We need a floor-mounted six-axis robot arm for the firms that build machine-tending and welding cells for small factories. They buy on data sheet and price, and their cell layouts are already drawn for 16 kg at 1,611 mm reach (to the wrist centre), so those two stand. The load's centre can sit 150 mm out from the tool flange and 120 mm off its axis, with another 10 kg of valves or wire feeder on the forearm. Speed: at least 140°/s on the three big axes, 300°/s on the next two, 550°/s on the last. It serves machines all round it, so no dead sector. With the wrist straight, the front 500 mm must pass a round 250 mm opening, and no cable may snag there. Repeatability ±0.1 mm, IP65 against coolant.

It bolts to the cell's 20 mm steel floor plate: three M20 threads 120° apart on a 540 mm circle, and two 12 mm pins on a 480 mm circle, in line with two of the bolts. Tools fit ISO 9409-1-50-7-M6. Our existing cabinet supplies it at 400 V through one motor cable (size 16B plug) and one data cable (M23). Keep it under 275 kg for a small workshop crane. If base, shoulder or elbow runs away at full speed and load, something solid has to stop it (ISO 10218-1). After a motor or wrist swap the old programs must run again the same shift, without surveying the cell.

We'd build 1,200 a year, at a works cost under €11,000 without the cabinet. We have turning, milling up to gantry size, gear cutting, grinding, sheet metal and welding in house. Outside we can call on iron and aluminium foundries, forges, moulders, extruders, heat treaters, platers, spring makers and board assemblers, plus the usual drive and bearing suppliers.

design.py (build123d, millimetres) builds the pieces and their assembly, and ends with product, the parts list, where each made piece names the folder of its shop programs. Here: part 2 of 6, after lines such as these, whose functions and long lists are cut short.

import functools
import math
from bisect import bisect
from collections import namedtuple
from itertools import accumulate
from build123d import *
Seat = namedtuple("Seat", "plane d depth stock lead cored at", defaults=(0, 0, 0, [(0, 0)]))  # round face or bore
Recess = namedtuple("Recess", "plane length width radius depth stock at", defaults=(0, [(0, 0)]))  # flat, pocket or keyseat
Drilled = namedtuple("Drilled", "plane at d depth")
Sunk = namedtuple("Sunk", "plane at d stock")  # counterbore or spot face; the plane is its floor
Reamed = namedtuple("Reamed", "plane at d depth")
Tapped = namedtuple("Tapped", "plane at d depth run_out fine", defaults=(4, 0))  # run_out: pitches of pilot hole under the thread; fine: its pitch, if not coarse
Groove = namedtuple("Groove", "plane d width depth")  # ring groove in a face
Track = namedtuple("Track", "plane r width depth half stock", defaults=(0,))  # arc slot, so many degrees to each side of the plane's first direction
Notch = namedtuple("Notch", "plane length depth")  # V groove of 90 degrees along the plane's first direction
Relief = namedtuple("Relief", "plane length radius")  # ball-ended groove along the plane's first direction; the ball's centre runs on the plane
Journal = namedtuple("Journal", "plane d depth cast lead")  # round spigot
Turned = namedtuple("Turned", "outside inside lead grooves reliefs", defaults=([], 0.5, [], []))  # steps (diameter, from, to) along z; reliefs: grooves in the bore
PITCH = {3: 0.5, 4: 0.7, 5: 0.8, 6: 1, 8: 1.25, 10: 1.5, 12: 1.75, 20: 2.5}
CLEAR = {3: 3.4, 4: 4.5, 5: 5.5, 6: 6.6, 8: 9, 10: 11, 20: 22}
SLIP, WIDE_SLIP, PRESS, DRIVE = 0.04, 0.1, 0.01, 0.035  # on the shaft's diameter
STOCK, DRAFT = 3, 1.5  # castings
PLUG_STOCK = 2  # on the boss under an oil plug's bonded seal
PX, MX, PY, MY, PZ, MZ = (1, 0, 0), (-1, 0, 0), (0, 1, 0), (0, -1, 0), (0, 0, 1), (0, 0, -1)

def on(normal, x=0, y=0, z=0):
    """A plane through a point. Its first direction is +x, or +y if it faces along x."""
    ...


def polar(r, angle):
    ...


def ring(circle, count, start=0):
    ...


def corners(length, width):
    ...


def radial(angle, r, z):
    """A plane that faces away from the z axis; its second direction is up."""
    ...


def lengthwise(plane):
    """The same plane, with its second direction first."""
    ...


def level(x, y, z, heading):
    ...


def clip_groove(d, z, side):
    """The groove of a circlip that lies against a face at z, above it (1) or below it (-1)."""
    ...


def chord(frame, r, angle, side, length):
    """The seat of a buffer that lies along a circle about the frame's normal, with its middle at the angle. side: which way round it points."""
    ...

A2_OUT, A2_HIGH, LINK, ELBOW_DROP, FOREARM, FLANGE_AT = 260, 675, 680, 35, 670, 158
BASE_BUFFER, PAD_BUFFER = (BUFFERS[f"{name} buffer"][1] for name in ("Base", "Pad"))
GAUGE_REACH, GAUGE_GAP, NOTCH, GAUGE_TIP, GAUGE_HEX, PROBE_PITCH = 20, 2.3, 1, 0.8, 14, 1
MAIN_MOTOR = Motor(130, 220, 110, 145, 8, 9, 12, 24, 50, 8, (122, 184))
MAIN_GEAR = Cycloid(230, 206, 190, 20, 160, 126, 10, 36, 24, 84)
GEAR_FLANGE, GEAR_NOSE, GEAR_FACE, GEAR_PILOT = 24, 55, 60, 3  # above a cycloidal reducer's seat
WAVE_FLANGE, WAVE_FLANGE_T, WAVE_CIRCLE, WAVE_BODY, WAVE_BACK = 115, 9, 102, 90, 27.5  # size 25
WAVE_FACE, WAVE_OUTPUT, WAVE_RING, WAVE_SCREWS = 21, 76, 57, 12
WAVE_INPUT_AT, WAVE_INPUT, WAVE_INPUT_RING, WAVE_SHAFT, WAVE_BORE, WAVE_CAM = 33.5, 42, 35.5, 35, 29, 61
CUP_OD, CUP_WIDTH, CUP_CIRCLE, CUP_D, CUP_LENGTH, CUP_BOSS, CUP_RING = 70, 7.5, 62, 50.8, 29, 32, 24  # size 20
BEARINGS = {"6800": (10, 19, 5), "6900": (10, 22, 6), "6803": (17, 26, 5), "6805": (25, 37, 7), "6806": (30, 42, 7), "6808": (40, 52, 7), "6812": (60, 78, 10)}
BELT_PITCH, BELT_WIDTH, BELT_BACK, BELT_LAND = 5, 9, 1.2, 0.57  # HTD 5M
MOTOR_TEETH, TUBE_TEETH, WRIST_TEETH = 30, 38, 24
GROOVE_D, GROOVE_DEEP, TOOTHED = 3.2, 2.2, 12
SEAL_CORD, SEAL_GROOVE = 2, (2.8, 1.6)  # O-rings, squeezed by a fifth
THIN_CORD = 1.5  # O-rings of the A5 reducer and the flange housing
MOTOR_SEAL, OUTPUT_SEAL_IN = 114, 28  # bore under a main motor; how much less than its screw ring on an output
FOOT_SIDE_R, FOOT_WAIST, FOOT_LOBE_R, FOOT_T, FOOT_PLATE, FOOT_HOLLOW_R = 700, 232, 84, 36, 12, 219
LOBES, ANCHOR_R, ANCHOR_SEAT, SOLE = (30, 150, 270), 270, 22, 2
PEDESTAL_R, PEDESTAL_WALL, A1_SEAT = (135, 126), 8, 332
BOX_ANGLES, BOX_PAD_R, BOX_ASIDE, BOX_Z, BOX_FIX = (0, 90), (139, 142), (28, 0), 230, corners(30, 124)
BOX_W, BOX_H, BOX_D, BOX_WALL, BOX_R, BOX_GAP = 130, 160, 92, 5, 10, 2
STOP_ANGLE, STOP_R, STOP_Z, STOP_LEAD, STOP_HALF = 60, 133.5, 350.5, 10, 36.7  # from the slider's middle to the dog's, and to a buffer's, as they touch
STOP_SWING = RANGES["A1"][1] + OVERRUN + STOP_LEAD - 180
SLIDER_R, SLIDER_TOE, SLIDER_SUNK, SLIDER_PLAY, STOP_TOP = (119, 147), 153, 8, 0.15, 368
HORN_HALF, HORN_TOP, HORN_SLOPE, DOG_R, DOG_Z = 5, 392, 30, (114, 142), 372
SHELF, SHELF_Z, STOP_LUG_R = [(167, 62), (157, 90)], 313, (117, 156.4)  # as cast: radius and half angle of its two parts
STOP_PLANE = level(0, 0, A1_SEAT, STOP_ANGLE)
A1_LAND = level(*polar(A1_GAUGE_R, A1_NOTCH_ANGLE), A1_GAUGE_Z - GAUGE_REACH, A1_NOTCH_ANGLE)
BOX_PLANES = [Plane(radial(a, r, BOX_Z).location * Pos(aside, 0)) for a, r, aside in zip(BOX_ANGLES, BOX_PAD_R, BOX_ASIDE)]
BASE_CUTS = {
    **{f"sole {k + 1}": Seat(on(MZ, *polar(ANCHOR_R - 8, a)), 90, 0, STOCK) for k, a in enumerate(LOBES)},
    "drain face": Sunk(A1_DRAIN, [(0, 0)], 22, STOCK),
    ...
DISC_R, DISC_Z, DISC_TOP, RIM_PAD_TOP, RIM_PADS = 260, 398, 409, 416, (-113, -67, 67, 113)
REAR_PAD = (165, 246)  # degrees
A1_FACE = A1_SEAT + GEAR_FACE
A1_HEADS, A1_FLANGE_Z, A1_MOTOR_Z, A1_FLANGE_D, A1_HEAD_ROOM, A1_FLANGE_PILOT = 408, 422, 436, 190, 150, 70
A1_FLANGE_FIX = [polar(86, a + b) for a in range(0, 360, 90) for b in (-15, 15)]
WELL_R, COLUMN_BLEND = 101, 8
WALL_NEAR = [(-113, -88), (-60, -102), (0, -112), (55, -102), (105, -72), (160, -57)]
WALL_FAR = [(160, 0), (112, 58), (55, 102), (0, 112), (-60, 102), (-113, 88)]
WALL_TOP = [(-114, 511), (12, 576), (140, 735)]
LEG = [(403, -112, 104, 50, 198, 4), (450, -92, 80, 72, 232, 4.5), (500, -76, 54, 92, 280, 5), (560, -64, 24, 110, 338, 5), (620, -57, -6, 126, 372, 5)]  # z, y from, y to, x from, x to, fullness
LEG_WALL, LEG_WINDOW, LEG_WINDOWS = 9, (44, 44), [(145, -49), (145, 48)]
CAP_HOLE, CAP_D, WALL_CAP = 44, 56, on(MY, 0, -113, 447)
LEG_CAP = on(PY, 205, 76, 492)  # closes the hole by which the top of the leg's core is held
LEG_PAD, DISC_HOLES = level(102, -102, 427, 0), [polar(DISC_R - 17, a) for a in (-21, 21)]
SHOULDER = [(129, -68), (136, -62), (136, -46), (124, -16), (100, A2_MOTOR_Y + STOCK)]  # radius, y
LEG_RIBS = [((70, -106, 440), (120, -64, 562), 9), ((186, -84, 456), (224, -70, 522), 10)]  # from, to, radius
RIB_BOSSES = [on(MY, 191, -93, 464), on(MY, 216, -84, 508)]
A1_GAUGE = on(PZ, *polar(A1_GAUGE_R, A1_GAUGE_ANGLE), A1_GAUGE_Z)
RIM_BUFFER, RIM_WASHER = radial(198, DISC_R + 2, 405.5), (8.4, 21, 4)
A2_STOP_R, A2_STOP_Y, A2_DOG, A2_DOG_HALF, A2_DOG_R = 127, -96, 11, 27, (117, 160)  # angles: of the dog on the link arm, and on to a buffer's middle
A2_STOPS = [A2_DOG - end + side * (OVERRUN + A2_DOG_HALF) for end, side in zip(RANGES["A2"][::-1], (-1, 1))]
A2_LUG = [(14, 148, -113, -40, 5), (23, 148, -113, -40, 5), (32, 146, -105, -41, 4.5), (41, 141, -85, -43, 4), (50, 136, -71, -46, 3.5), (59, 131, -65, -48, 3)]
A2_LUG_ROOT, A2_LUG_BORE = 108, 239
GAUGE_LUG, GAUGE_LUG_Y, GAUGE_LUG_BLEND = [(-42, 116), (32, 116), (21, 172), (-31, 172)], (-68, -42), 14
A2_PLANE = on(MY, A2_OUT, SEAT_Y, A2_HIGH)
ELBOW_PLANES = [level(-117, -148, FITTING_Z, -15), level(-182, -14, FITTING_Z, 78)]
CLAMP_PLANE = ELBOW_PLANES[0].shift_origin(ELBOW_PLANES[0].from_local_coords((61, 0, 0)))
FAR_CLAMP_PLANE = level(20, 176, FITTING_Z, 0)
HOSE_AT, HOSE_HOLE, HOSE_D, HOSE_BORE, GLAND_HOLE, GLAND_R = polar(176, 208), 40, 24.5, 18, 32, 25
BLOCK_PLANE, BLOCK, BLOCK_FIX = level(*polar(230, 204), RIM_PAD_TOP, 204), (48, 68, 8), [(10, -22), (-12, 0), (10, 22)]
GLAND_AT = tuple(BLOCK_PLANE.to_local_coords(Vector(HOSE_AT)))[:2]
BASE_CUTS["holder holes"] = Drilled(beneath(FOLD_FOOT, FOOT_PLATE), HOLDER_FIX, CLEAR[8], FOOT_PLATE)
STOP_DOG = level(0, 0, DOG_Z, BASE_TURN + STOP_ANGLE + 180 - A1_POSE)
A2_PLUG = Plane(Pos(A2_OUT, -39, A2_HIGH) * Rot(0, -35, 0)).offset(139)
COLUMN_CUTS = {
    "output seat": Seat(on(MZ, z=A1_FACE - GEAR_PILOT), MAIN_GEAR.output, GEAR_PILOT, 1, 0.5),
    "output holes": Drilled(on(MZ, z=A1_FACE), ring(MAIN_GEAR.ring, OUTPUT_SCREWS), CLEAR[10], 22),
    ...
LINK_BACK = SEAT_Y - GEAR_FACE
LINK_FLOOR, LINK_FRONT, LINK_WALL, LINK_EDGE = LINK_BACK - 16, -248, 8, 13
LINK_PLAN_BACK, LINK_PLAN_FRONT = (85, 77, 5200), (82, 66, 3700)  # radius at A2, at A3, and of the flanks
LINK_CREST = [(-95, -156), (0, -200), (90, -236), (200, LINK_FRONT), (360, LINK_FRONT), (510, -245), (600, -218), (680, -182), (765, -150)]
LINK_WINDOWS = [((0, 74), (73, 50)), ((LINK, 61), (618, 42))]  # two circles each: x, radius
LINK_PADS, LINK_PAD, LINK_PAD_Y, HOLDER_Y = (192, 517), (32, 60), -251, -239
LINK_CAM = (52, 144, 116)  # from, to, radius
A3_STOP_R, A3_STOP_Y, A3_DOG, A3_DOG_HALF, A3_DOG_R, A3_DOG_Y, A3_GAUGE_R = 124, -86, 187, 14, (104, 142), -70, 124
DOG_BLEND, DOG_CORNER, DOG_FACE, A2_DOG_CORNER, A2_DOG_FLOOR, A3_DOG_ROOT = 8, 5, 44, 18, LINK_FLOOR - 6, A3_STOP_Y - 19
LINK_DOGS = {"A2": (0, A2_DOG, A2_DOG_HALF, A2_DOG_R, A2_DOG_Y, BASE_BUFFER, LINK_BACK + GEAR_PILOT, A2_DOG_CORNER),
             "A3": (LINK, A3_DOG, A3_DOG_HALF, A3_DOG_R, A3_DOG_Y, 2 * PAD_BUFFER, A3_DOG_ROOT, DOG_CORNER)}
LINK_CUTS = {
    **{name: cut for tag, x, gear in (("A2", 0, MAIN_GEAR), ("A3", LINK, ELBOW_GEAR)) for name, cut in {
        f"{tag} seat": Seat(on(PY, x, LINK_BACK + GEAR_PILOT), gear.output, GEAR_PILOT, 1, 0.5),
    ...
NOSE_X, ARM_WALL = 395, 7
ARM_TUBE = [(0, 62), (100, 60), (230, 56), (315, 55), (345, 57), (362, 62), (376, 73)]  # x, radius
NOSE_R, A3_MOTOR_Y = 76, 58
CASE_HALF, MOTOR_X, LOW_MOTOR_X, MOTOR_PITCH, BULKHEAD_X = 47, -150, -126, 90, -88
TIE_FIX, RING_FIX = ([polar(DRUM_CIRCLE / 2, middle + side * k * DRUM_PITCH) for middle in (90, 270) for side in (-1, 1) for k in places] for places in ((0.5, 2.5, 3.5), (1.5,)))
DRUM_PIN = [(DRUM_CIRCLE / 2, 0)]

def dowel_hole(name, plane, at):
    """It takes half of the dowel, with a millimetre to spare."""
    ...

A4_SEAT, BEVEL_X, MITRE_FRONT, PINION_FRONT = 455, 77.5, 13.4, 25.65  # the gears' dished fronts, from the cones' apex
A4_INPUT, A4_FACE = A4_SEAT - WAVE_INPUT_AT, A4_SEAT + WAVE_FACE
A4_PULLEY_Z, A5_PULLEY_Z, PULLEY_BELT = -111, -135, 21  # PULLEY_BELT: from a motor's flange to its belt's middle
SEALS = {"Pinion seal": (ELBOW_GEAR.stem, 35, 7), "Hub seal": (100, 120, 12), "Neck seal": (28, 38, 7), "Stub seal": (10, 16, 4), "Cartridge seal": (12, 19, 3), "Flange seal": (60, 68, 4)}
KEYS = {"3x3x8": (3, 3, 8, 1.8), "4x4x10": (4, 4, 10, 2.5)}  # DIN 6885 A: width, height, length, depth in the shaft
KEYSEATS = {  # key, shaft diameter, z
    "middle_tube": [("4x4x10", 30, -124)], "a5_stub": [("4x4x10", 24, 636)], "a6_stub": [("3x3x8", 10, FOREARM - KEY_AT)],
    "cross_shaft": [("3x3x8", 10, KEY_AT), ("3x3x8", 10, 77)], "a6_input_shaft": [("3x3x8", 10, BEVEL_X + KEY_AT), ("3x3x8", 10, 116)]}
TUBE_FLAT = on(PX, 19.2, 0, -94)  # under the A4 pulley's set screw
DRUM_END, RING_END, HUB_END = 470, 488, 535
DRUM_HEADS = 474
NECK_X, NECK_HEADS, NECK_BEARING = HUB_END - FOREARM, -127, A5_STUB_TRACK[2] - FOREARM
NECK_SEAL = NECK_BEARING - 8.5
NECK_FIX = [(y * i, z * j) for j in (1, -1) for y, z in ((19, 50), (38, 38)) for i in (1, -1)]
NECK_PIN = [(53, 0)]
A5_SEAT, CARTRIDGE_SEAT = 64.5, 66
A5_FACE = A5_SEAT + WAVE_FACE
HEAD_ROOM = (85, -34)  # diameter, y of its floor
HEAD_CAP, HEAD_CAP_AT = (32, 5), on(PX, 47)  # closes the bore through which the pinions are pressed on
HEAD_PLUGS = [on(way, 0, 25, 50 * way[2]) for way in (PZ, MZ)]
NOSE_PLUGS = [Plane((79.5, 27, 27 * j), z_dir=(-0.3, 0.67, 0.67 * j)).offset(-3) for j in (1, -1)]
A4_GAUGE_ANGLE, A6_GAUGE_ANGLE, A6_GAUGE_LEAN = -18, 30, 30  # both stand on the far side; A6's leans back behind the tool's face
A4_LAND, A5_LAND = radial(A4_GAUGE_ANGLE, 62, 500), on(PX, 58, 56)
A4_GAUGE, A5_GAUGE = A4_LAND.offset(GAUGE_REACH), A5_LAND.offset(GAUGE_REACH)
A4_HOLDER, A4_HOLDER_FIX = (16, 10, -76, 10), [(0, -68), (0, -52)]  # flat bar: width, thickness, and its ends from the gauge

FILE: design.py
A4_HOLDER_CUTS = {"gauge thread": Tapped(on(PZ), [(0, 0)], 8, A4_HOLDER[1] + 3), "fixing holes": Drilled(on(PZ), A4_HOLDER_FIX, CLEAR[5], A4_HOLDER[1])}
CARTRIDGE_D, CARTRIDGE_STEP, CARTRIDGE_FIX = 38, 47, ring(49, 4, 45)
WRIST_BODY_CUTS = {
    "hub spigot end": Seat(on(MX, NECK_X - 3), 132, 0, 4.5),
    "hub spigot": Journal(on(MX, NECK_X - 3), 90 - WIDE_SLIP, 3, 126, 0.5),
    "neck bore": Seat(on(MX, NECK_X - 3), 40, NECK_SEAL - NECK_X + 3),
    "neck seal seat": Seat(on(MX, NECK_SEAL), SEALS["Neck seal"][1], NECK_BEARING - NECK_SEAL, lead=0.5),
    "pinion hole": Sunk(on(MX, NECK_BEARING + 15), [(0, 0)], 33, 8),
    "neck bearing seat": Seat(on(MX, NECK_BEARING), 37 - PRESS, 7),
    "neck holes": Drilled(on(MX, NECK_X), NECK_FIX, CLEAR[5], 9),
    "neck dowel": dowel_hole("Neck dowel", on(MX, NECK_X), NECK_PIN),
    **{f"flute {k + 1}": Recess(on(PZ if z > 0 else MZ, NECK_HEADS + 17, y, z - math.copysign(5, z)), 34, 15, 3, 0, 19) for k, (y, z) in enumerate(NECK_FIX)},
    "reducer face": Seat(on(PY, y=A5_SEAT), 126, 0, STOCK, cored=80),
    "reducer seat": Seat(on(PY, y=A5_SEAT), WAVE_BODY, WAVE_BACK + 1, lead=1.4 * THIN_CORD, cored=HEAD_ROOM[0] - 2),  # its chamfer takes an O-ring
    "reducer threads": Tapped(on(PY, y=A5_SEAT), ring(WAVE_CIRCLE, WAVE_SCREWS), 4, 12.5),
    "gauge land": Recess(A5_LAND, 36, 34, 6, 0, 2),
    "gauge notch": Notch(A5_LAND, 30, NOTCH),
    "journal end": Seat(on(MY, y=-CARTRIDGE_SEAT), 76, 0, STOCK),
    "journal": Journal(on(MY, y=-CARTRIDGE_SEAT), 60 + PRESS, 10, 70, 0.5),
    "cartridge seat": Seat(on(MY, y=-CARTRIDGE_SEAT), CARTRIDGE_D, 34, lead=0.5),
    "cartridge threads": Tapped(on(MY, y=-CARTRIDGE_SEAT), CARTRIDGE_FIX, 4, 9),
    "cap face": Seat(HEAD_CAP_AT, HEAD_CAP[0] + 3, 0, 4),
    "cap seat": Seat(HEAD_CAP_AT, HEAD_CAP[0], 9, lead=0.5),
    **{f"plug face {k + 1}": Sunk(p, [(0, 0)], 12, 5) for k, p in enumerate(HEAD_PLUGS)},
    **{f"plug thread {k + 1}": Tapped(p, [(0, 0)], 8, 10, fine=1) for k, p in enumerate(HEAD_PLUGS)},
}
A5_BUFFER_PLANES = [Plane((-112.6, 0, 51.7 * j), PY, (math.cos(math.radians(40)), 0, j * math.sin(math.radians(40)))) for j in (1, -1)]
WRIST_BODY_CUTS.update({f"buffer thread {k + 1}": Tapped(p.offset(1), [(0, 0)], 4, 9) for k, p in enumerate(A5_BUFFER_PLANES)})
SWIVEL_FACE, SIDE_IN, SIDE_OUT, COVER_Y = 98, -54, -84, -97
EGG, EGG_ROOM = (55, 82, 41, 330), (47, 77.5, 34, 330)  # rear radius, x and radius of the tip, radius of the flanks
COVER_ROOM = (47, BEVEL_X, 32, 330)  # for belt and idler
SWIVEL_NOSE = [(62, 18), (67, 26), (78, 37), (90, 44), (SWIVEL_FACE + 4, 44)]  # x, radius
CHEEK_X, CHEEK_T, CHEEK_R, CHEEK_FIX = 80, 11, (57, 27), corners(20, 24)
CHEEK, CHEEK_BEVEL = (CHEEK_R[0], CHEEK_X, CHEEK_R[1], 500), 2
COVER_FIX = [(56, 42.5), (56, -42.5)]
IDLER_AT, IDLER_D, IDLER_THROW = (38.5, 19.9), 36, 1.5  # roller that tensions the wrist belt; its throw takes up 1.7 of length each way
IDLER_STUD = on(MY, IDLER_AT[0] + IDLER_THROW, -CARTRIDGE_SEAT, IDLER_AT[1])
NOSE_CIRCLE, NOSE_SCREWS, NOSE_HEADS = 80, 12, 122
NOSE_ASIDE = {165: 153, 195: 207}  # the two screws behind the belt case stand aside of the cartridge's bore, so that all threads are blind
NOSE_FIX = [polar(NOSE_CIRCLE / 2, NOSE_ASIDE.get(a, a)) for a in range(15, 360, 360 // NOSE_SCREWS)]
NOSE_PIN = [(NOSE_CIRCLE / 2, 0)]
SWIVEL_CUTS = {
    "cover face": Recess(on(MY, 34, SIDE_OUT), 196, 126, 12, 0, STOCK),
    "bearing face": Seat(on(MY, y=-CARTRIDGE_SEAT), 84, 0, STOCK, cored=60),
    "journal hole": Seat(on(MY, y=-CARTRIDGE_SEAT), 73, 14, cored=60),
    "bearing seat": Seat(on(MY, y=-CARTRIDGE_SEAT), 78 - PRESS, 10, lead=0.5, cored=73),
    "cartridge face": Seat(on(MY, BEVEL_X, -CARTRIDGE_SEAT), 66, 0, STOCK),
    "cartridge seat": Seat(on(MY, BEVEL_X, -CARTRIDGE_SEAT), CARTRIDGE_D, CARTRIDGE_SEAT - CARTRIDGE_STEP, lead=0.5),
    "gear way": Seat(on(MY, BEVEL_X, -CARTRIDGE_STEP), CARTRIDGE_D - 2, CARTRIDGE_STEP + 4),
    "cartridge threads": Tapped(on(MY, BEVEL_X, -CARTRIDGE_SEAT), CARTRIDGE_FIX, 4, 9),
    "idler face": Sunk(IDLER_STUD, [(0, 0)], 22, STOCK),
    "idler thread": Tapped(IDLER_STUD, [(0, 0)], 5, 8.8, 2.5),
    "cover holes": Drilled(on(MY, y=SIDE_OUT), COVER_FIX, CLEAR[4], SIDE_IN - SIDE_OUT),
    "nose face": Seat(on(PX, SWIVEL_FACE), 90, 0, STOCK + 3),
    "gear room": Seat(on(PX, SWIVEL_FACE), 42, 15, lead=0.5),
    "nose threads": Tapped(on(PX, SWIVEL_FACE), NOSE_FIX, 4, 7.5, 2.5),
    "nose dowel": dowel_hole("Nose dowel", on(PX, SWIVEL_FACE), NOSE_PIN),
    "cheek face": Recess(on(PY, CHEEK_X, A5_FACE), 56, 60, 12, 0, STOCK),
    "cheek threads": Tapped(on(PY, CHEEK_X, A5_FACE), CHEEK_FIX, 6, 13),
    "gauge face": Sunk(A5_GAUGE, [(0, 0)], 24, 24),
    "gauge thread": Tapped(A5_GAUGE, [(0, 0)], 8, 12, 7),
    "cheek dowel": Reamed(on(PY, CHEEK_X, A5_FACE), [(0, 0)], 6, 10),
    **{f"plug thread {k + 1}": Tapped(p.offset(5), [(0, 0)], 8, 15, 13, 1) for k, p in enumerate(NOSE_PLUGS)},  # their pilot holes open into the gear room
}
CHEEK_CUTS = {  # z is the wrist's y, from the reducer's output face
    "shaft relief": Seat(on(MZ), 40, 2),
    "dowel hole": Reamed(on(MZ, CHEEK_X), [(0, 0)], 6, CHEEK_T),
    "output holes": Drilled(on(MZ), ring(WAVE_RING, WAVE_SCREWS), CLEAR[4], CHEEK_T),
    "nose holes": Drilled(on(MZ, CHEEK_X), CHEEK_FIX, CLEAR[6], CHEEK_T),
    "output screw seats": Sunk(on(PZ, z=7), ring(WAVE_RING, WAVE_SCREWS), 8, CHEEK_T - 7),
    "nose screw seats": Sunk(on(PZ, CHEEK_X, z=5), CHEEK_FIX, 11, CHEEK_T - 5),
}
BEVEL_MODULE, BEVEL_FACE, BEVEL_PLAY, PRESSURE_ANGLE, SPIRAL_ANGLE = 2, 6, 0.16, 20, 35
ROOT_W, ROOT_ROUND = 1.5, 0.5  # least width of a gap, and height of its rounded root
RIGHT, LEFT = 1, -1  # hand of a spiral; mates have opposite ones
MITRE_TEETH, MITRE_BACK, A5_TEETH, A5_PINION_BACK = 16, 22, 28, 46  # z from the cones' apex
CARTRIDGE_RING, CARTRIDGE_SEAL = 53, 60.5  # O-ring and shaft seal
CARTRIDGE = Turned([(32, MITRE_BACK + 0.5, CARTRIDGE_STEP + 1), (CARTRIDGE_D - SLIP, CARTRIDGE_STEP + 1, CARTRIDGE_SEAT), (64, CARTRIDGE_SEAT, 70)],
                   [(22 - PRESS, MITRE_BACK + 0.5, 28), (17, 28, CARTRIDGE_SEAL), (SEALS["Cartridge seal"][1], CARTRIDGE_SEAL, 64), (22 - PRESS, 64, 70)],
                   grooves=[(CARTRIDGE_D - 2 * SEAL_GROOVE[1], CARTRIDGE_RING - SEAL_GROOVE[0] / 2, CARTRIDGE_RING + SEAL_GROOVE[0] / 2)])
WRIST_BELT_Y, END_WASHER = 81, (4.3, 12, 1.6)
PULLEY_END = WRIST_BELT_Y + TOOTHED / 2 + 0.5  # a wrist pulley slides onto its key by hand; an end screw clamps it against the bearing
CROSS_SHAFT = Turned([(10 + PRESS, 10.5, 28), (12, 28, 64), (10 + PRESS, 64, 69), ((10 + PRESS, 10 - SLIP / 2), 69, 70), (10 - SLIP / 2, 70, PULLEY_END - 0.5)], [], 0.3, [clip_groove(10, MITRE_FRONT, -1)])
CROSS_SHAFT_CUTS = {"end thread": Tapped(on(PZ, z=PULLEY_END - 0.5), [(0, 0)], 4, 7.5, 3)}
# A spanner on the eccentric's hexagon turns the roller into the belt, and holds it while the screw in its middle is tightened
IDLER_Z, IDLER_RIB, IDLER_HEX, IDLER_HEAD, IDLER_TOP = WRIST_BELT_Y - CARTRIDGE_SEAT, 1, 22, 17.5, 24.5
IDLER_LOW, IDLER_HIGH = (IDLER_Z + side * (IDLER_RIB / 2 + BEARINGS["6803"][2]) for side in (-1, 1))
IDLER_ROLLER = Turned([(IDLER_D, IDLER_LOW, IDLER_HIGH)],
                      [(26 - PRESS, IDLER_LOW, IDLER_Z - IDLER_RIB / 2), (23.5, IDLER_Z - IDLER_RIB / 2, IDLER_Z + IDLER_RIB / 2), (26 - PRESS, IDLER_Z + IDLER_RIB / 2, IDLER_HIGH)], 0.3)
ECCENTRIC = Turned([(17 - SLIP / 2, 0, IDLER_HIGH), (19.5, IDLER_HIGH, IDLER_HIGH + 0.5), (25.5, IDLER_HIGH + 0.5, IDLER_TOP)], [], 0.3, [clip_groove(17, IDLER_LOW, -1)])
ECCENTRIC_CUTS = {"screw seat": Sunk(on(PZ, IDLER_THROW, 0, IDLER_HEAD), [(0, 0)], 9.5, IDLER_TOP - IDLER_HEAD), "hole": Drilled(on(PZ, IDLER_THROW, 0, IDLER_HEAD), [(0, 0)], CLEAR[5], IDLER_HEAD)}
CUP_X, PLATE_NOSE, GENERATOR_END, SPLINE_HEADS = 103.5, 110.5, 121, SWIVEL_FACE + 3.2  # from here on z is the swivel's x
A6_INPUT_SHAFT = Turned([(10 + PRESS, 88, GENERATOR_END + 2.5)], [], 0.3, [clip_groove(10, BEVEL_X + MITRE_FRONT, -1), clip_groove(10, GENERATOR_END, 1)])
A6_PLATE = Turned([(42 - SLIP, SWIVEL_FACE - 2, SWIVEL_FACE), (CUP_OD - SLIP, SWIVEL_FACE, CUP_X), (24, CUP_X, PLATE_NOSE)],
                  [(37, SWIVEL_FACE - 2, 100), (19 - PRESS, 100, 104.5), (16.5, 104.5, 105.5), (19 - PRESS, 105.5, PLATE_NOSE)], 0.3)
ROLLER_X, ROLLER = CUP_X + CUP_LENGTH, (40, 65, 10)  # crossed roller bearing
ROLLER_END, FLANGE_BACK, FLANGE_SEAL_X, HOUSING_END = ROLLER_X + ROLLER[2], ROLLER_X - 3, 145, 149
# The flange housing is the outer ring's clamp: it stands off the swivel by a gap, so its screws (1.5 N m, 23 kN in all) press ring, sleeve, spline and plate
# together at any width and warmth. It is shrunk onto the ring, and grips it to 70 C. A ring nut clamps the inner ring.
CLAMP_GAP, SHRINK, NUT_D, NUT_PITCH = 0.3, 0.04, 38, 1
HOUSING_X, NOSE_GLAND = SWIVEL_FACE + CLAMP_GAP, SWIVEL_FACE + 0.8 * THIN_CORD
A6_SLEEVE = Turned([(CUP_OD - SLIP, CUP_X + CUP_WIDTH, 123), (64.5, 123, ROLLER_X)], [(54, CUP_X + CUP_WIDTH, 127.5), (57, 127.5, ROLLER_X)], 0.3)
FLANGE_HOUSING = Turned([(88, HOUSING_X, 131), (72, 131, HOUSING_END)],
                        [(73.8, HOUSING_X, NOSE_GLAND), (CUP_OD, NOSE_GLAND, 124), (ROLLER[1] - SHRINK, 124, ROLLER_END), (61, ROLLER_END, FLANGE_SEAL_X), (SEALS["Flange seal"][1], FLANGE_SEAL_X, HOUSING_END)], 0.2)
FLANGE_TRACK, FLANGE_COLLAR = (SEALS["Flange seal"][0], ROLLER_END + 0.5, HOUSING_END + 0.5), (72, HOUSING_END + 0.5, FLANGE_AT - 6.5)  # the collar shields the seal
FLANGE_JOURNAL = (ROLLER[0] + PRESS, ROLLER_X + 1.5, ROLLER_END)
TOOL_FLANGE = Turned([(NUT_D, FLANGE_BACK, ROLLER_X), (NUT_D - 1.6 * NUT_PITCH, ROLLER_X, FLANGE_JOURNAL[1]), FLANGE_JOURNAL, (47, ROLLER_END, FLANGE_TRACK[1]), FLANGE_TRACK, FLANGE_COLLAR,
                      (63, FLANGE_COLLAR[2], FLANGE_AT)], [(31.5, FLANGE_AT - 6, FLANGE_AT)], 0.3)  # ISO 9409-1-50-7-M6: rim 63 h8 and recess 31.5 H7, both 6 long at least
TOOL_CIRCLE = ring(50, 8, 90)
CLAMP_DISC = Turned([(53, FLANGE_BACK, ROLLER_X)], [(NUT_D, FLANGE_BACK, ROLLER_X)], 0.2)  # the ring nut, set with threadlocker
A6_LAND = radial(A6_GAUGE_ANGLE, FLANGE_COLLAR[0] / 2, sum(FLANGE_COLLAR[1:]) / 2)
A6_GAUGE = Plane(A6_LAND.location * Rot(A6_GAUGE_LEAN, 0, 0)).offset(GAUGE_REACH)
A6_HOLDER_SEAT, A6_HOLDER_W, A6_HOLDER_FOOT, A6_HOLDER_HEEL = radial(A6_GAUGE_ANGLE, 43.2, 115), 13, 5, -15.5
A6_HOLDER_FIX, A6_HOLDER_PINS = [(0, -5), (0, 5)], [(0, -11.5), (0, 11.5)]
A6_HOLDER_FACE = Plane(A6_HOLDER_SEAT.location.inverse() * A6_GAUGE.location)
A6_HOLDER_CUTS = {
    "gauge thread": Tapped(A6_HOLDER_FACE, [(0, 0)], 8, 16),
    "fixing holes": Drilled(on(PZ, z=A6_HOLDER_FOOT), A6_HOLDER_FIX, CLEAR[3], A6_HOLDER_FOOT),
    "dowels": dowel_hole("Holder dowel", on(PZ, z=A6_HOLDER_FOOT), A6_HOLDER_PINS)}
TUBE_PULLEY_D = TUBE_TEETH * BELT_PITCH / math.pi - 2 * BELT_LAND
A4_PULLEY = Turned([(TUBE_PULLEY_D, A4_PULLEY_Z, A4_PULLEY_Z + 13), (52, A4_PULLEY_Z + 13, BULKHEAD_X - 1), (44, BULKHEAD_X - 1, BULKHEAD_X)], [(42 - 2 * PRESS, A4_PULLEY_Z, -104), (40, -104, BULKHEAD_X)])
A5_PULLEY = Turned([(TUBE_PULLEY_D, A5_PULLEY_Z, A5_PULLEY_Z + 13), (44, A5_PULLEY_Z + 13, A4_PULLEY_Z - 2), (35, A4_PULLEY_Z - 2, A4_PULLEY_Z)], [(30, A5_PULLEY_Z, A4_PULLEY_Z)])
A4_PULLEY_CUTS = {"set screw thread": Tapped(on(PX, 26, 0, TUBE_FLAT.origin.Z), [(0, 0)], 4, 8)}
A5_PULLEY_CUTS = {"set screw thread": Tapped(on(PY, 0, 22, -117.5), [(0, 0)], 4, 9)}
CUP_FIX, BOSS_FIX, INPUT_FIX = ring(CUP_CIRCLE, 12), ring(CUP_RING, 8), ring(WAVE_INPUT_RING, 6, 30)
A1_FILLER = radial(180, A1_FLANGE_D / 2, 6.5)
MOTOR_FLANGE_CUTS = {
    "seal groove": Groove(on(PZ, z=A1_MOTOR_Z - A1_FLANGE_Z), MOTOR_SEAL + SEAL_CORD, *SEAL_GROOVE),
    "filler thread": Tapped(A1_FILLER, [(0, 0)], 8, 11, 44),  # its pilot hole opens into the bore
    "fixing holes": Drilled(on(PZ, z=A1_MOTOR_Z - A1_FLANGE_Z), A1_FLANGE_FIX, CLEAR[8], 14),
    "motor threads": Tapped(on(PZ, z=A1_MOTOR_Z - A1_FLANGE_Z), ring(MAIN_MOTOR.circle, 4, 45), 8, 20)}
DRUM_CUTS = {
    "tie holes, front half": Drilled(on(PZ, z=DRUM_END), TIE_FIX, CLEAR[5], 38),
    "ring threads": Tapped(on(PZ, z=DRUM_END), RING_FIX, 5, 14),
    "reducer threads": Tapped(on(PZ, z=A4_SEAT), ring(WAVE_CIRCLE, WAVE_SCREWS), 4, 12.5),
    "tie holes, rear half": Drilled(on(MZ, z=NOSE_X), TIE_FIX, CLEAR[5], 38),
    "dowel": dowel_hole("Drum dowel", on(MZ, z=NOSE_X), DRUM_PIN),
    "holder slot": Recess(lengthwise(A4_GAUGE.offset(-A4_HOLDER[1])), 60, A4_HOLDER[0] + WIDE_SLIP, 5, 0, 5, [(-52, 0)]),
    "holder threads": Tapped(A4_GAUGE.offset(-A4_HOLDER[1]), A4_HOLDER_FIX, 5, 12)}
DRUM_RING_CUTS = {
    "flutes": Sunk(on(PZ, z=DRUM_HEADS), TIE_FIX + RING_FIX, 10, RING_END - DRUM_HEADS),
    "holes": Drilled(on(PZ, z=DRUM_HEADS), TIE_FIX + RING_FIX, CLEAR[5], DRUM_HEADS - DRUM_END)}
HUB_CUTS = {
    "output holes": Drilled(on(MZ, z=A4_FACE), ring(WAVE_RING, WAVE_SCREWS), CLEAR[4], RING_END - A4_FACE),
    "neck threads": Tapped(on(PZ, z=HUB_END), NECK_FIX, 5, 14),
    "neck dowel": dowel_hole("Neck dowel", on(PZ, z=HUB_END), NECK_PIN),
    "gauge land": Recess(A4_LAND, 34, 34, 6, 0, 1.5),
    "gauge notch": Notch(lengthwise(A4_LAND), 56, NOTCH)}
CARTRIDGE_CUTS = {"fixing holes": Drilled(on(PZ, z=70), CARTRIDGE_FIX, CLEAR[4], 4)}
A5_GEAR_CUTS = {"fixing holes": Drilled(on(MZ, z=A5_SEAT - WAVE_INPUT_AT - 6), INPUT_FIX, CLEAR[3], 6)}
A6_PLATE_CUTS = {
    "oil ways": Drilled(on(MZ, z=SWIVEL_FACE), ring(31, 4), 4, CUP_X - SWIVEL_FACE),
    "spline screw seats": Sunk(on(MZ, z=SPLINE_HEADS), CUP_FIX, 6, SPLINE_HEADS - SWIVEL_FACE),
    "spline holes": Drilled(on(MZ, z=SPLINE_HEADS), CUP_FIX, CLEAR[3], CUP_X - SPLINE_HEADS)}
A6_SLEEVE_CUTS = {"spline threads": Tapped(on(MZ, z=CUP_X + CUP_WIDTH), CUP_FIX, 3, 7)}
FLANGE_HOUSING_CUTS = {
    **{f"flute {k + 1}": Recess(Plane((x, y, NOSE_HEADS), (x, y, 0), PZ), 16, 8, 3.9, 0, 9, [(4, 0)]) for k, (x, y) in enumerate(NOSE_FIX)},
    "holes": Drilled(on(MZ, z=HOUSING_X), NOSE_FIX, 4.3, NOSE_HEADS - HOUSING_X),
    "nose dowel": dowel_hole("Nose dowel", on(MZ, z=HOUSING_X), NOSE_PIN),
    "holder flat": Recess(A6_HOLDER_SEAT, 30, 44, 6, 0, 1),
    "holder dowels": dowel_hole("Holder dowel", A6_HOLDER_SEAT, A6_HOLDER_PINS),
    "holder threads": Tapped(A6_HOLDER_SEAT, A6_HOLDER_FIX, 3, 6, 2.5)}
TOOL_FLANGE_CUTS = {
    "tool threads": Tapped(on(PZ, z=FLANGE_AT), TOOL_CIRCLE[1:], 6, 9, 2.5),  # all blind
    "pin hole": Reamed(on(PZ, z=FLANGE_AT), TOOL_CIRCLE[:1], 6, 7),
    "cup seat": Seat(on(MZ, z=FLANGE_BACK), CUP_BOSS, ROLLER_X - FLANGE_BACK, lead=0.3),
    "cup threads": Tapped(on(MZ, z=ROLLER_X), BOSS_FIX, 5, 13.2, 2.5),
    "gauge notch": Notch(lengthwise(A6_LAND), 3, NOTCH)}
CLAMP_DISC_CUTS = {"spanner holes": Drilled(on(MZ, z=FLANGE_BACK), ring(46.5, 4, 45), 3, ROLLER_X - FLANGE_BACK)}
OVAL_COVER_CUTS = {
    "joint face": Recess(on(PY, 34, SIDE_OUT), 196, 126, 12, 0, STOCK),
    "threads": Tapped(on(PY, y=SIDE_OUT), COVER_FIX, 4, 6)}


# ================================================================ modelling helpers
UP = (Align.CENTER, Align.CENTER, Align.MIN)
DOWN = (Align.CENTER, Align.CENTER, Align.MAX)


def section(x, y0, y1, z0, z1, n):
    """The outline across X at x. n: 2 an ellipse, 3 full, 6 nearly square."""
    y, half, mid, edges = (y0 + y1) / 2, (y1 - y0) / 2, (z0 + z1) / 2, []
    for high in (z1 - mid, z0 - mid):
        turns = [k * math.pi / 400 for k in range(401)]
        rise = [abs(math.sin(t)) ** (2 / n) if 0 < k < 400 else 0 for k, t in enumerate(turns)]
        fine = [Vector(x, y + half * math.copysign(abs(math.cos(t)) ** (2 / n), math.cos(t)), mid + high * r) for t, r in zip(turns, rise)]
        run = [0, *accumulate((b - a).length for a, b in zip(fine, fine[1:]))]
        spots = [(bisect(run, s := run[-1] * k / 12) - 1, s) for k in range(1, 12)]
        points = [fine[0], *(fine[i] + (fine[i + 1] - fine[i]) * ((s - run[i]) / (run[i + 1] - run[i])) for i, s in spots), fine[-1]]
        ways = [Vector(0, 0, way * high).normalized() * (run[-1] / 12) for way in (1, -1)]
        edges.append(Edge.make_spline(points, ways, parameters=list(range(13)), scale=False))
    return Wire(edges)


def even(rows, count):
    """Rows at even steps, on curves that pass through the given ones and never overshoot them."""
    steps = [math.hypot(b[0] - a[0], max(abs(v - u) for u, v in zip(a[1:5], b[1:5]))) for a, b in zip(rows, rows[1:])]
    rates = [[(v - u) / h for u, v in zip(a, b)] for a, b, h in zip(rows, rows[1:], steps)]
    slopes = [rates[0], *([2 * p * q / (p + q) if p * q > 0 else 0 for p, q in zip(a, b)] for a, b in zip(rates, rates[1:])), rates[-1]]
    out = []
    for i in range(count):
        s, k = i * sum(steps) / (count - 1), 0
        while k < len(steps) - 1 and s > steps[k]:
            s, k = s - steps[k], k + 1
        t, h = s / steps[k], steps[k]
        out.append([(1 + 2 * t) * (1 - t) ** 2 * a + t * (1 - t) ** 2 * h * p + t * t * (3 - 2 * t) * b + t * t * (t - 1) * h * q
                    for a, b, p, q in zip(rows[k], rows[k + 1], slopes[k], slopes[k + 1])])
    return out


def lofted(rows, wall=0, at=Plane.XY, count=12):
    """A smooth solid along X through rows (x, y0, y1, z0, z1, n), or the room inside its wall."""
    rows = [(x, y0 + wall, y1 - wall, z0 + wall, z1 - wall, n) for x, y0, y1, z0, z1, n in rows]
    return Solid.make_loft([at * section(*row) for row in even(rows, count)])

def spun(points, plane=Plane.XY):
    """An outline of (radius, height) points, revolved about the plane's normal."""
    with BuildPart() as part:
        with BuildSketch(Plane.XZ):
            with BuildLine():
                Polyline(*points, close=True)
            make_face()
        revolve(axis=Axis.Z)
    return plane.location * part.part


def dome(points, plane):
    """The same, closed to the axis at both ends."""
    return spun([(0, points[0][1]), *points, (0, points[-1][1])], plane)


def outline(points, plane=Plane.XY, radius=0):
    with BuildSketch(plane) as sketch:
        with BuildLine():
            Polyline(*points, close=True)
        make_face()
        if radius:
            fillet(sketch.vertices(), radius)
    return sketch.sketch


def flanked(r0, x1, r1, flank, plane=Plane.XY):
    """Two circles on the x axis, joined by tangent arcs: convex, or concave if flank is negative."""
    a, b = abs(flank - r0), abs(flank - r1)
    cx = (a * a - b * b + x1 * x1) / (2 * x1)
    centre = Vector(cx, -math.copysign(math.sqrt(a * a - cx * cx), flank))
    p, q = (centre + (Vector(x, 0) - centre).normalized() * abs(flank) for x in (0, x1))
    m = centre + ((p + q) / 2 - centre).normalized() * abs(flank)
    with BuildSketch(plane) as sketch:
        with BuildLine():
            for side in (1, -1):
                ThreePointArc(*((v.X, side * v.Y) for v in (p, m, q)))
            ThreePointArc((p.X, p.Y), (-math.copysign(r0, x1), 0), (p.X, -p.Y))
            ThreePointArc((q.X, q.Y), (x1 + math.copysign(r1, x1), 0), (q.X, -q.Y))
        make_face()
    return sketch.sketch


def boss(plane, length, width, deep, radius=4, draft=DRAFT):
    """A drafted pad whose top lies on the plane; it widens into the piece."""
    grown = deep * math.tan(math.radians(draft))
    with BuildPart() as part:
        with BuildSketch(plane.offset(-deep)):
            RectangleRounded(length + 2 * grown, width + 2 * grown, radius + grown)
        extrude(amount=deep, taper=draft)
    return part.part


def round_boss(plane, d, deep, draft=DRAFT):
    return dome([(d / 2 + deep * math.tan(math.radians(draft)), -deep), (d / 2, 0)], plane)


def rod(plane, d, low, high, at=(0, 0)):
    return Solid.make_cylinder(d / 2, high - low, Plane(plane.from_local_coords((*at, low)), plane.x_dir, plane.z_dir))


def room_of(cut):
    """The metal that one machined feature takes away."""
    p = cut.plane
    if isinstance(cut, Journal):
        r, far = cut.d / 2, cut.cast / 2 + 2
        return [spun([(r - cut.lead, 0), (r, -cut.lead), (r, -cut.depth), (far, -cut.depth), (far, 0)], p)]
    if isinstance(cut, Groove):
        return [spun([(cut.d / 2 + x, y - cut.depth / 2) for x, y in corners(cut.width, cut.depth)], p)]
    if isinstance(cut, Track):
        with BuildPart() as slot:
            with BuildSketch(p.offset(-cut.depth)):
                SlotArc(Edge.make_three_point_arc(*(polar(cut.r, a) for a in (-cut.half, 0, cut.half))), cut.width)
            extrude(amount=cut.depth + cut.stock, dir=p.z_dir)
        return slot.solids()
    if isinstance(cut, Notch):
        vee = [(0, -cut.depth), (2 * cut.depth, cut.depth), (-2 * cut.depth, cut.depth)]
        return [Solid.extrude(outline(vee, Plane(p.origin - p.x_dir * cut.length / 2, p.y_dir, p.x_dir)).face(), p.x_dir * cut.length)]
    if isinstance(cut, Relief):
        with BuildPart() as groove:
            with BuildSketch():
                SlotCenterToCenter(cut.length, 2 * cut.radius)
                split(bisect_by=Plane.XZ)
            revolve(axis=Axis.X, revolution_arc=180)
        return [p.location * groove.solid()]
    places = [p.shift_origin(p.from_local_coords((*at, 0))) for at in cut.at]
    if isinstance(cut, Recess):
        with BuildPart() as pocket:
            with BuildSketch(*(q.offset(-cut.depth) for q in places)):
                if 2 * cut.radius < cut.width:
                    RectangleRounded(cut.length, cut.width, cut.radius)
                else:
                    SlotOverall(cut.length, cut.width)
            extrude(amount=cut.depth + cut.stock)
        return pocket.solids()
    r = cut.d / 2
    if isinstance(cut, Seat) and cut.lead:
        steps = [(r, -cut.depth), (r, -cut.lead), (r + cut.lead, 0)] + [(r + cut.lead, cut.stock)] * bool(cut.stock)
    elif isinstance(cut, Tapped):
        pitch = cut.fine or PITCH[cut.d]
        pilot = r - pitch / 2
        steps = [(pilot, -cut.depth - cut.run_out * pitch), (pilot, -cut.depth), (r, -cut.depth), (r, 0)]
    else:
        steps = [(r, -getattr(cut, "depth", 0)), (r, getattr(cut, "stock", 0))]
    tool = dome(steps, Plane.XY)
    return [q.location * tool for q in places]


def machine(cuts):
    """Cuts the listed features from the part being built."""
    add([room for cut in cuts.values() for room in room_of(cut)], mode=Mode.SUBTRACT, clean=False)


def contour(steps, lead, side):
    """(radius, z) along turned steps, with a chamfer on each standing corner. side: 1 outside, -1 inside."""
    ends = [[(d / 2, z) for d, z in zip(s[0] if isinstance(s[0], tuple) else (s[0], s[0]), s[1:])] for s in steps]
    points = []
    for k, ((r0, z0), (r1, z1)) in enumerate(ends):
        rise = side * (r0 - ends[k - 1][1][0]) if k else 2 * lead
        fall = side * (r1 - ends[k + 1][0][0]) if k + 1 < len(ends) else 2 * lead
        a, b = (min(lead, step / 2) if step > 0.1 else 0 for step in (rise, fall))
        points += [(r0 - side * a, z0), (r0, z0 + a)] if a else [(r0, z0)]
        points += [(r1, z1 - b), (r1 - side * b, z1)] if b else [(r1, z1)]
    return list(dict.fromkeys(points))


def turned(piece):
    """The solid of revolution of a Turned list."""
    outside, inside = contour(piece.outside, piece.lead, 1), contour(piece.inside, piece.lead, -1)
    for points, grooves in ((outside, piece.grooves), (inside, piece.reliefs)):
        for d, low, high in grooves:
            k = bisect([z for _, z in points], low)
            points[k:k] = [(points[k][0], low), (d / 2, low), (d / 2, high), (points[k][0], high)]
            points[:] = [p for p in points if points.count(p) == 1]  # a groove at a shoulder runs on down its face
    if not inside:
        return dome(outside, Plane.XY)
    if inside[0][1] > outside[0][1]:
        inside = [(0, outside[0][1]), (0, inside[0][1]), (inside[1][0], inside[0][1]), *inside[2:]]
    return spun([*outside, *inside[::-1]])


def keyseats(shaft):
    """A shaft's keyseats; they face +x."""
    return {f"keyseat {k + 1}": Recess(Plane((d / 2, 0, z), PZ, PX), KEYS[key][2], KEYS[key][0], KEYS[key][0] / 2, KEYS[key][3], 1)
            for k, (key, d, z) in enumerate(KEYSEATS[shaft])}


def drive_slot(d, bore, width, end, reach):
    """An open slot through one wall of a tube's end, which slides over a key."""
    return Recess(Plane((d / 2, 0, end), PZ, PX), 2 * reach, width + SLIP, (width + SLIP) / 2, (d - bore) / 2 + 0.6, 1)


def sector(r0, r1, a0, a1, plane, back=(0, 0)):
    """back: how far each end stands back from its radial line."""
    with BuildSketch(plane) as sketch:
        with BuildLine():
            ends = {r: (a0 + math.degrees(math.asin(back[0] / r)), a1 - math.degrees(math.asin(back[1] / r))) for r in (r1, r0)}
            for r, (start, end) in ends.items():
                CenterArc((0, 0), r, start, end - start)
            for k in (0, 1):
                Line(polar(r0, ends[r0][k]), polar(r1, ends[r1][k]))
        make_face()
    return sketch.sketch


# ================================================================ castings
def base_room():
    """The hollow under the foot and inside the pedestal"""
    r0, r1 = (r - PEDESTAL_WALL for r in PEDESTAL_R)
    under = FOOT_T - FOOT_PLATE
    with BuildPart() as room:
        add(dome([(FOOT_HOLLOW_R, -STOCK), (FOOT_HOLLOW_R - 1, under - 3), (FOOT_HOLLOW_R - 4, under), (r0 + 8, under), (r0, under + 8),
                  (r1 + 1, A1_SEAT - 56), (r1 - 16, A1_SEAT - 38)], Plane.XY))
        for a in LOBES:
            for b in (-22, 22):
                add(boss(Plane((*polar(176, a + b), SOLE + 2), (*polar(1, a + b), 0), MZ), 104, 10, under), mode=Mode.SUBTRACT)
    return room.part


def base_skin():
    with BuildPart() as part:
        with BuildSketch(Plane.XY.offset(SOLE)) as plan:
            for k, a in enumerate(LOBES):
                with Locations(polar(FOOT_SIDE_R - FOOT_WAIST, a)):
                    Circle(FOOT_SIDE_R, mode=Mode.INTERSECT if k else Mode.ADD)
            fillet(plan.vertices().sort_by_distance((0, 0, 0))[-3:], FOOT_LOBE_R)
        extrude(amount=FOOT_T - SOLE, taper=3)
        fillet(part.edges().group_by(Axis.Z)[-1], 5)
        add(dome([(330, 0), (330, 8), (270, FOOT_T + 1)], Plane.XY), mode=Mode.INTERSECT)
        for a in LOBES:
            add(dome([(32, ANCHOR_SEAT + 2), (52, FOOT_T + 2)], on(PZ, *polar(ANCHOR_R, a))), mode=Mode.SUBTRACT)
            add(round_boss(on(MZ, *polar(ANCHOR_R - 8, a), -STOCK), 76, 8))
        add(dome([(PEDESTAL_R[0] + 8, FOOT_T - 1), (PEDESTAL_R[0], FOOT_T + 8), (PEDESTAL_R[1], A1_SEAT + STOCK)], Plane.XY))
        for p in BOX_PLANES:  # ribs that carry the boxes
            add(boss(Plane(p.from_local_coords((0, BOX_H / 2, -12)), p.z_dir, PZ), 30, 46, BOX_Z + BOX_H / 2 - FOOT_T + 2, draft=1.1))
        for r, half in SHELF:  # of the trailing stop
            extrude(sector(110, r, -half, half, STOP_PLANE.offset(SHELF_Z - A1_SEAT)), A1_SEAT + STOCK - SHELF_Z, PZ, taper=DRAFT)
        near, far, back = STOP_SWING + STOP_HALF, SHELF[1][1] - 1, BASE_BUFFER / 2 - 2
        for ends, backs in (((near, far), (back, 0)), ((-far, -near), (0, back))):
            extrude(sector(*STOP_LUG_R, *ends, STOP_PLANE, backs), STOP_TOP - A1_SEAT, PZ, taper=DRAFT)
        add(boss(Plane(A1_LAND.location * Pos(0.6, 0, 1.5)), 7.7, 20, A1_LAND.origin.Z + 2 - STOP_TOP, 2))
    return part.part


def make_base():
    with BuildPart() as part:
        add(base_skin())
        add(base_room(), mode=Mode.SUBTRACT)
        machine(BASE_CUTS)
    return part.part


def leg(wall=0):
    return lofted([(z, -y1, -y0, x0, x1, n) for z, y0, y1, x0, x1, n in LEG], wall, Plane((0, 0, 0), PZ, PX), 8)


def block_outline():
    length, width, (x, y) = BLOCK[0] / 2, BLOCK[1] / 2, GLAND_AT
    with BuildSketch() as face:
        Polygon((length, -width), (length, width), (-length, width), (x - GLAND_R, y + GLAND_R + 1), (x - GLAND_R, y - GLAND_R + 6), (-length, -width), align=None)
        fillet(face.vertices().group_by(Axis.X)[0], GLAND_R - 1)
        fillet(face.vertices().group_by(Axis.X)[-1], 4)
    return face.sketch


def gauge_lug():
    """The shoulder's rim, into which the lug's flanks run out."""
    with BuildPart() as part:
        with BuildSketch(on(MY, A2_OUT, GAUGE_LUG_Y[1], A2_HIGH)) as face:
            Circle(SHOULDER[1][0] + 1)
            Polygon(*GAUGE_LUG, align=None)
            fillet(face.vertices().sort_by(Axis.Y)[-4:], GAUGE_LUG_BLEND)
        extrude(amount=GAUGE_LUG_Y[1] - GAUGE_LUG_Y[0])
        fillet(part.edges().filter_by(Axis.Y, reverse=True), 5)
    return part.part


def stop_lug(stop, side, gap):
    """side: which way round it runs out; gap: twice the distance from its face to the buffer's middle."""
    with BuildPart() as part:
        add(Solid.make_loft([Pos(A2_OUT, 0, A2_HIGH) * Rot(0, 90 - stop - side * a, 0) * section(0, y0, y1, A2_LUG_ROOT, r, n) for a, r, y0, y1, n in A2_LUG]))
        split(bisect_by=chord(on(MY, A2_OUT, A2_STOP_Y, A2_HIGH), A2_STOP_R, stop, -side, gap), keep=Keep.BOTTOM)
        add(rod(A2_PLANE, A2_LUG_BORE, -30, 60), mode=Mode.SUBTRACT)
    return part.part


@functools.cache
def column_casting():
    shoulder = on(PY, A2_OUT, 0, A2_HIGH)
    with BuildPart() as wall:  # the curved wall round the A1 motor
        with BuildSketch(Plane.XY.offset(DISC_Z + 4)):
            with BuildLine():
                Spline(*WALL_NEAR)
                Line(WALL_NEAR[-1], WALL_FAR[0])
                Spline(*WALL_FAR)
                Line(WALL_FAR[-1], WALL_NEAR[0])
            make_face()
        extrude(amount=WALL_TOP[-1][1] - DISC_Z)
        with BuildSketch(Plane.XZ.offset(150)):
            with BuildLine():
                ThreePointArc(*WALL_TOP)
                Polyline(WALL_TOP[-1], (170, WALL_TOP[-1][1]), (170, DISC_Z), (WALL_TOP[0][0], DISC_Z), WALL_TOP[0])
            make_face()
        extrude(amount=300, dir=PY, mode=Mode.INTERSECT)
    with BuildPart() as hollow:  # the leg is cored from below
        add(leg(LEG_WALL))
        add(rod(Plane.XY, 2 * (WELL_R + LEG_WALL), DISC_Z, 700), mode=Mode.SUBTRACT)
        add(rod(shoulder, 2 * SHOULDER[1][0] - 6, -120, 120), mode=Mode.SUBTRACT)
        add(boss(on(PZ, 230, 0, 540), 300, 300, 540 - DISC_TOP, draft=0), mode=Mode.INTERSECT)
        add(boss(on(PZ, sum(DOG_R) / 2, 0, DISC_TOP + 20), 48, 40, 22, 6, 8), mode=Mode.SUBTRACT)  # backs the dog
        add([boss(on(PZ, *spot, DISC_TOP + 4), *LEG_WINDOW, 20, 15) for spot in LEG_WINDOWS])
    with BuildPart() as part:
        add(dome([(DISC_R, DISC_Z), (DISC_R - 0.3, DISC_TOP - 3), (DISC_R - 3, DISC_TOP)], Plane.XY))
        add(wall.part)
        add(leg())
        fillet(part.faces().filter_by(Plane.XY).sort_by(Axis.Z)[1].inner_wires()[0].edges(), COLUMN_BLEND)
        extrude(sector(236, DISC_R - 2, *REAR_PAD, Plane.XY.offset(DISC_Z + 4)), RIM_PAD_TOP - DISC_Z - 4, PZ, taper=6)
        extrude(BLOCK_PLANE * block_outline(), 10, MZ)
        for a in RIM_PADS:
            add(boss(level(*polar(DISC_R - 17, a), RIM_PAD_TOP, a), 26, 48, 10, draft=10))
        add(boss(RIM_BUFFER, 30, 20, 32, 2, 0))  # lug of the rim buffer
        add(round_boss(A1_GAUGE, 22, 4, 20))
        add(dome(SHOULDER, shoulder))
        add(gauge_lug())
        add(boss(LEG_PAD, 72, 20, 20, 6, 25))
        add([round_boss(WALL_CAP, CAP_D, 10, 10), round_boss(LEG_CAP, CAP_D + 4, 40), *(round_boss(p, 13, 8, 15) for p in RIB_BOSSES)])
        add([stop_lug(A2_STOPS[0], -1, BASE_BUFFER), stop_lug(A2_STOPS[1], 1, BASE_BUFFER)])
        add(round_boss(A2_PLUG.offset(PLUG_STOCK), 22, 24))
        for start, end, r in LEG_RIBS:
            way = Vector(end) - Vector(start)
            add(dome([(r / 2, -r), (r, 0), (r, way.length), (r / 2, way.length + r)], Plane(start, z_dir=way)))
        with BuildSketch(Plane.XY.offset(DISC_TOP)):  # the motor's well, open to the rear
            Circle(WELL_R)
            Polygon((-130, -72), (-20, -99), (-20, 99), (-130, 72), align=None)
        extrude(amount=400, mode=Mode.SUBTRACT)
        add(dome([(94, A1_FACE - GEAR_PILOT), (104, DISC_Z + 1), (104, A1_FLANGE_Z + 2)], Plane.XY))
        add(rod(Plane.XY, A1_HEAD_ROOM, A1_HEADS + 2, A1_FLANGE_Z + 2), mode=Mode.SUBTRACT)
        for plane in ELBOW_PLANES:
            add(boss(plane, 54, 86, 5, 12, 20))
        for plane in (CLAMP_PLANE, FAR_CLAMP_PLANE):
            add(boss(plane, 34, 104, 5, 8, 20))
        add(hollow.part, mode=Mode.SUBTRACT)
        add([rod(WALL_CAP, CAP_HOLE, -20, 1), rod(LEG_CAP, CAP_HOLE, -50, 1)], mode=Mode.SUBTRACT)
        lead = math.radians(STOP_LEAD)  # the dog's flanks lie flat on those of the trailing stop's horn
        loft([outline([(x, side * (x * math.sin(lead) - horn_half(DOG_Z + up)) / math.cos(lead)) for side in (1, -1) for x in (DOG_R[0] - grown, DOG_R[1] + grown)[::side]], STOP_DOG.offset(up)).face()
              for up, grown in ((0, 0), (DISC_Z + 1 - DOG_Z, 1))], ruled=True)
        add(dome([(MAIN_GEAR.body / 2 - STOCK, -80), (MAIN_GEAR.body / 2 - STOCK, -30), (80, -20), (52, -18), (52, 30)], shoulder), mode=Mode.SUBTRACT)
    return part.part


def make_column():
    with BuildPart() as part:
        add(column_casting())
        machine(COLUMN_CUTS)
    return part.part


def link_body(wall=0):
    """The link arm's outside, or the room inside its wall."""
    with BuildPart() as part:
        loft([flanked(r0 - wall, LINK, r1 - wall, -flank - wall, on(MY, y=y)).face()
              for (r0, r1, flank), y in ((LINK_PLAN_BACK, LINK_BACK + GEAR_PILOT - wall), (LINK_PLAN_FRONT, LINK_FRONT - 6))], ruled=True)
        with BuildSketch(Plane.XY.offset(-100)):
            with BuildLine():
                crest = Spline(*((x, y + wall) for x, y in LINK_CREST))
                Polyline(crest @ 1, (LINK_CREST[-1][0], 0), (LINK_CREST[0][0], 0), crest @ 0)
            make_face()
        extrude(amount=200, dir=PZ, mode=Mode.INTERSECT)
        fillet([e for e in part.edges() if e.bounding_box().max.Y < LINK_FLOOR], LINK_EDGE - wall)
    return part.part


def link_windows():
    with BuildPart() as part:
        for (x0, r0), (x1, r1) in LINK_WINDOWS:
            extrude(flanked(r0, x1 - x0, r1, 600, on(MY, x0, LINK_FLOOR - 2)), 140, MY)
    return part.part


def stop_dog(x, angle, half, radii, top, buffer, root, corner):
    """With stock on its top and on both buffer faces. corner: the radius of its outer ones."""
    plane = on(PY, x, root)
    with BuildPart() as part:
        add(rod(plane, 3 * radii[1], -1, 0))
        with BuildSketch(plane) as plan:
            add(sector(*radii, -angle - half, half - angle, Plane.XY, [buffer / 2 - 2] * 2))
            fillet(plan.vertices().sort_by_distance((0, 0, 0))[-2:], corner)
            fillet(plan.vertices().sort_by_distance((0, 0, 0))[:2], DOG_CORNER)
        extrude(amount=top + 1.5 - root, taper=DRAFT)
        fillet(part.faces().filter_by(Plane.XZ).sort_by(Axis.Y)[1].inner_wires()[0].edges(), DOG_BLEND)
        split(bisect_by=plane)
    return part.part


@functools.cache
def link_skin():
    with BuildPart() as part:
        add(link_body())
        for x in LINK_PADS:
            add(boss(on(MY, x, LINK_PAD_Y), *LINK_PAD, 14, 6, 15))
        extrude(sector(78, LINK_CAM[2], *LINK_CAM[:2], on(MY, y=LINK_BACK + GEAR_PILOT)), 14, MY, taper=3)
        add(boss(on(PY, LINK - A3_STOP_R, A3_DOG_ROOT), 62, 116, 12, 10, 20))  # leads the A3 dog's load into both flanks
        add([stop_dog(*dog) for dog in LINK_DOGS.values()])
    return part.part


@functools.cache
def link_room():
    with BuildPart() as room:
        add(link_body(LINK_WALL))
        with Locations((LINK_WINDOWS[0][1][0] + 14, 0, 0)):
            Box(LINK_WINDOWS[1][1][0] - LINK_WINDOWS[0][1][0] - 24, 600, 300, align=(Align.MIN, Align.CENTER, Align.CENTER), mode=Mode.INTERSECT)
        add(boss(on(MY, 120, LINK_FLOOR - 2), 100, 200, 16, 4, 40), mode=Mode.SUBTRACT)  # the hub's thick floor runs on under the A2 dog
        for x in LINK_PADS:  # seats of the conduit holders
            add(boss(on(PY, x, HOLDER_Y), 32, 52, 10, 6, 15), mode=Mode.SUBTRACT)
            add(boss(on(MY, x, HOLDER_Y), 30, 50, 10, 6, 15))
        add(link_windows())
        add(boss(on(MY, A2_STOP_R, A2_DOG_FLOOR), 78, 200, 8, 4, 40), mode=Mode.SUBTRACT)  # backs the A2 dog's grooves
    return room.part


def make_link_arm():
    with BuildPart() as part:
        add(link_skin())
        add(link_room(), mode=Mode.SUBTRACT)
        machine(LINK_CUTS)
    return part.part


def arm_tube(wall=0, end=NOSE_X + STOCK):
    with BuildPart() as part:
        with BuildSketch(Plane.XZ):
            with BuildLine():
                flank = Spline(*((x, r - wall) for x, r in ARM_TUBE if x < end))
                rim = [(end, (flank @ 1).Y - 6)] if wall else [(ARM_TUBE[-1][0] + 4, NOSE_R - 1), (end, NOSE_R)]
                Polyline(flank @ 1, *rim, (end, 0), (0, 0), flank @ 0)
            make_face()
        revolve(axis=Axis.X)
    return part.part
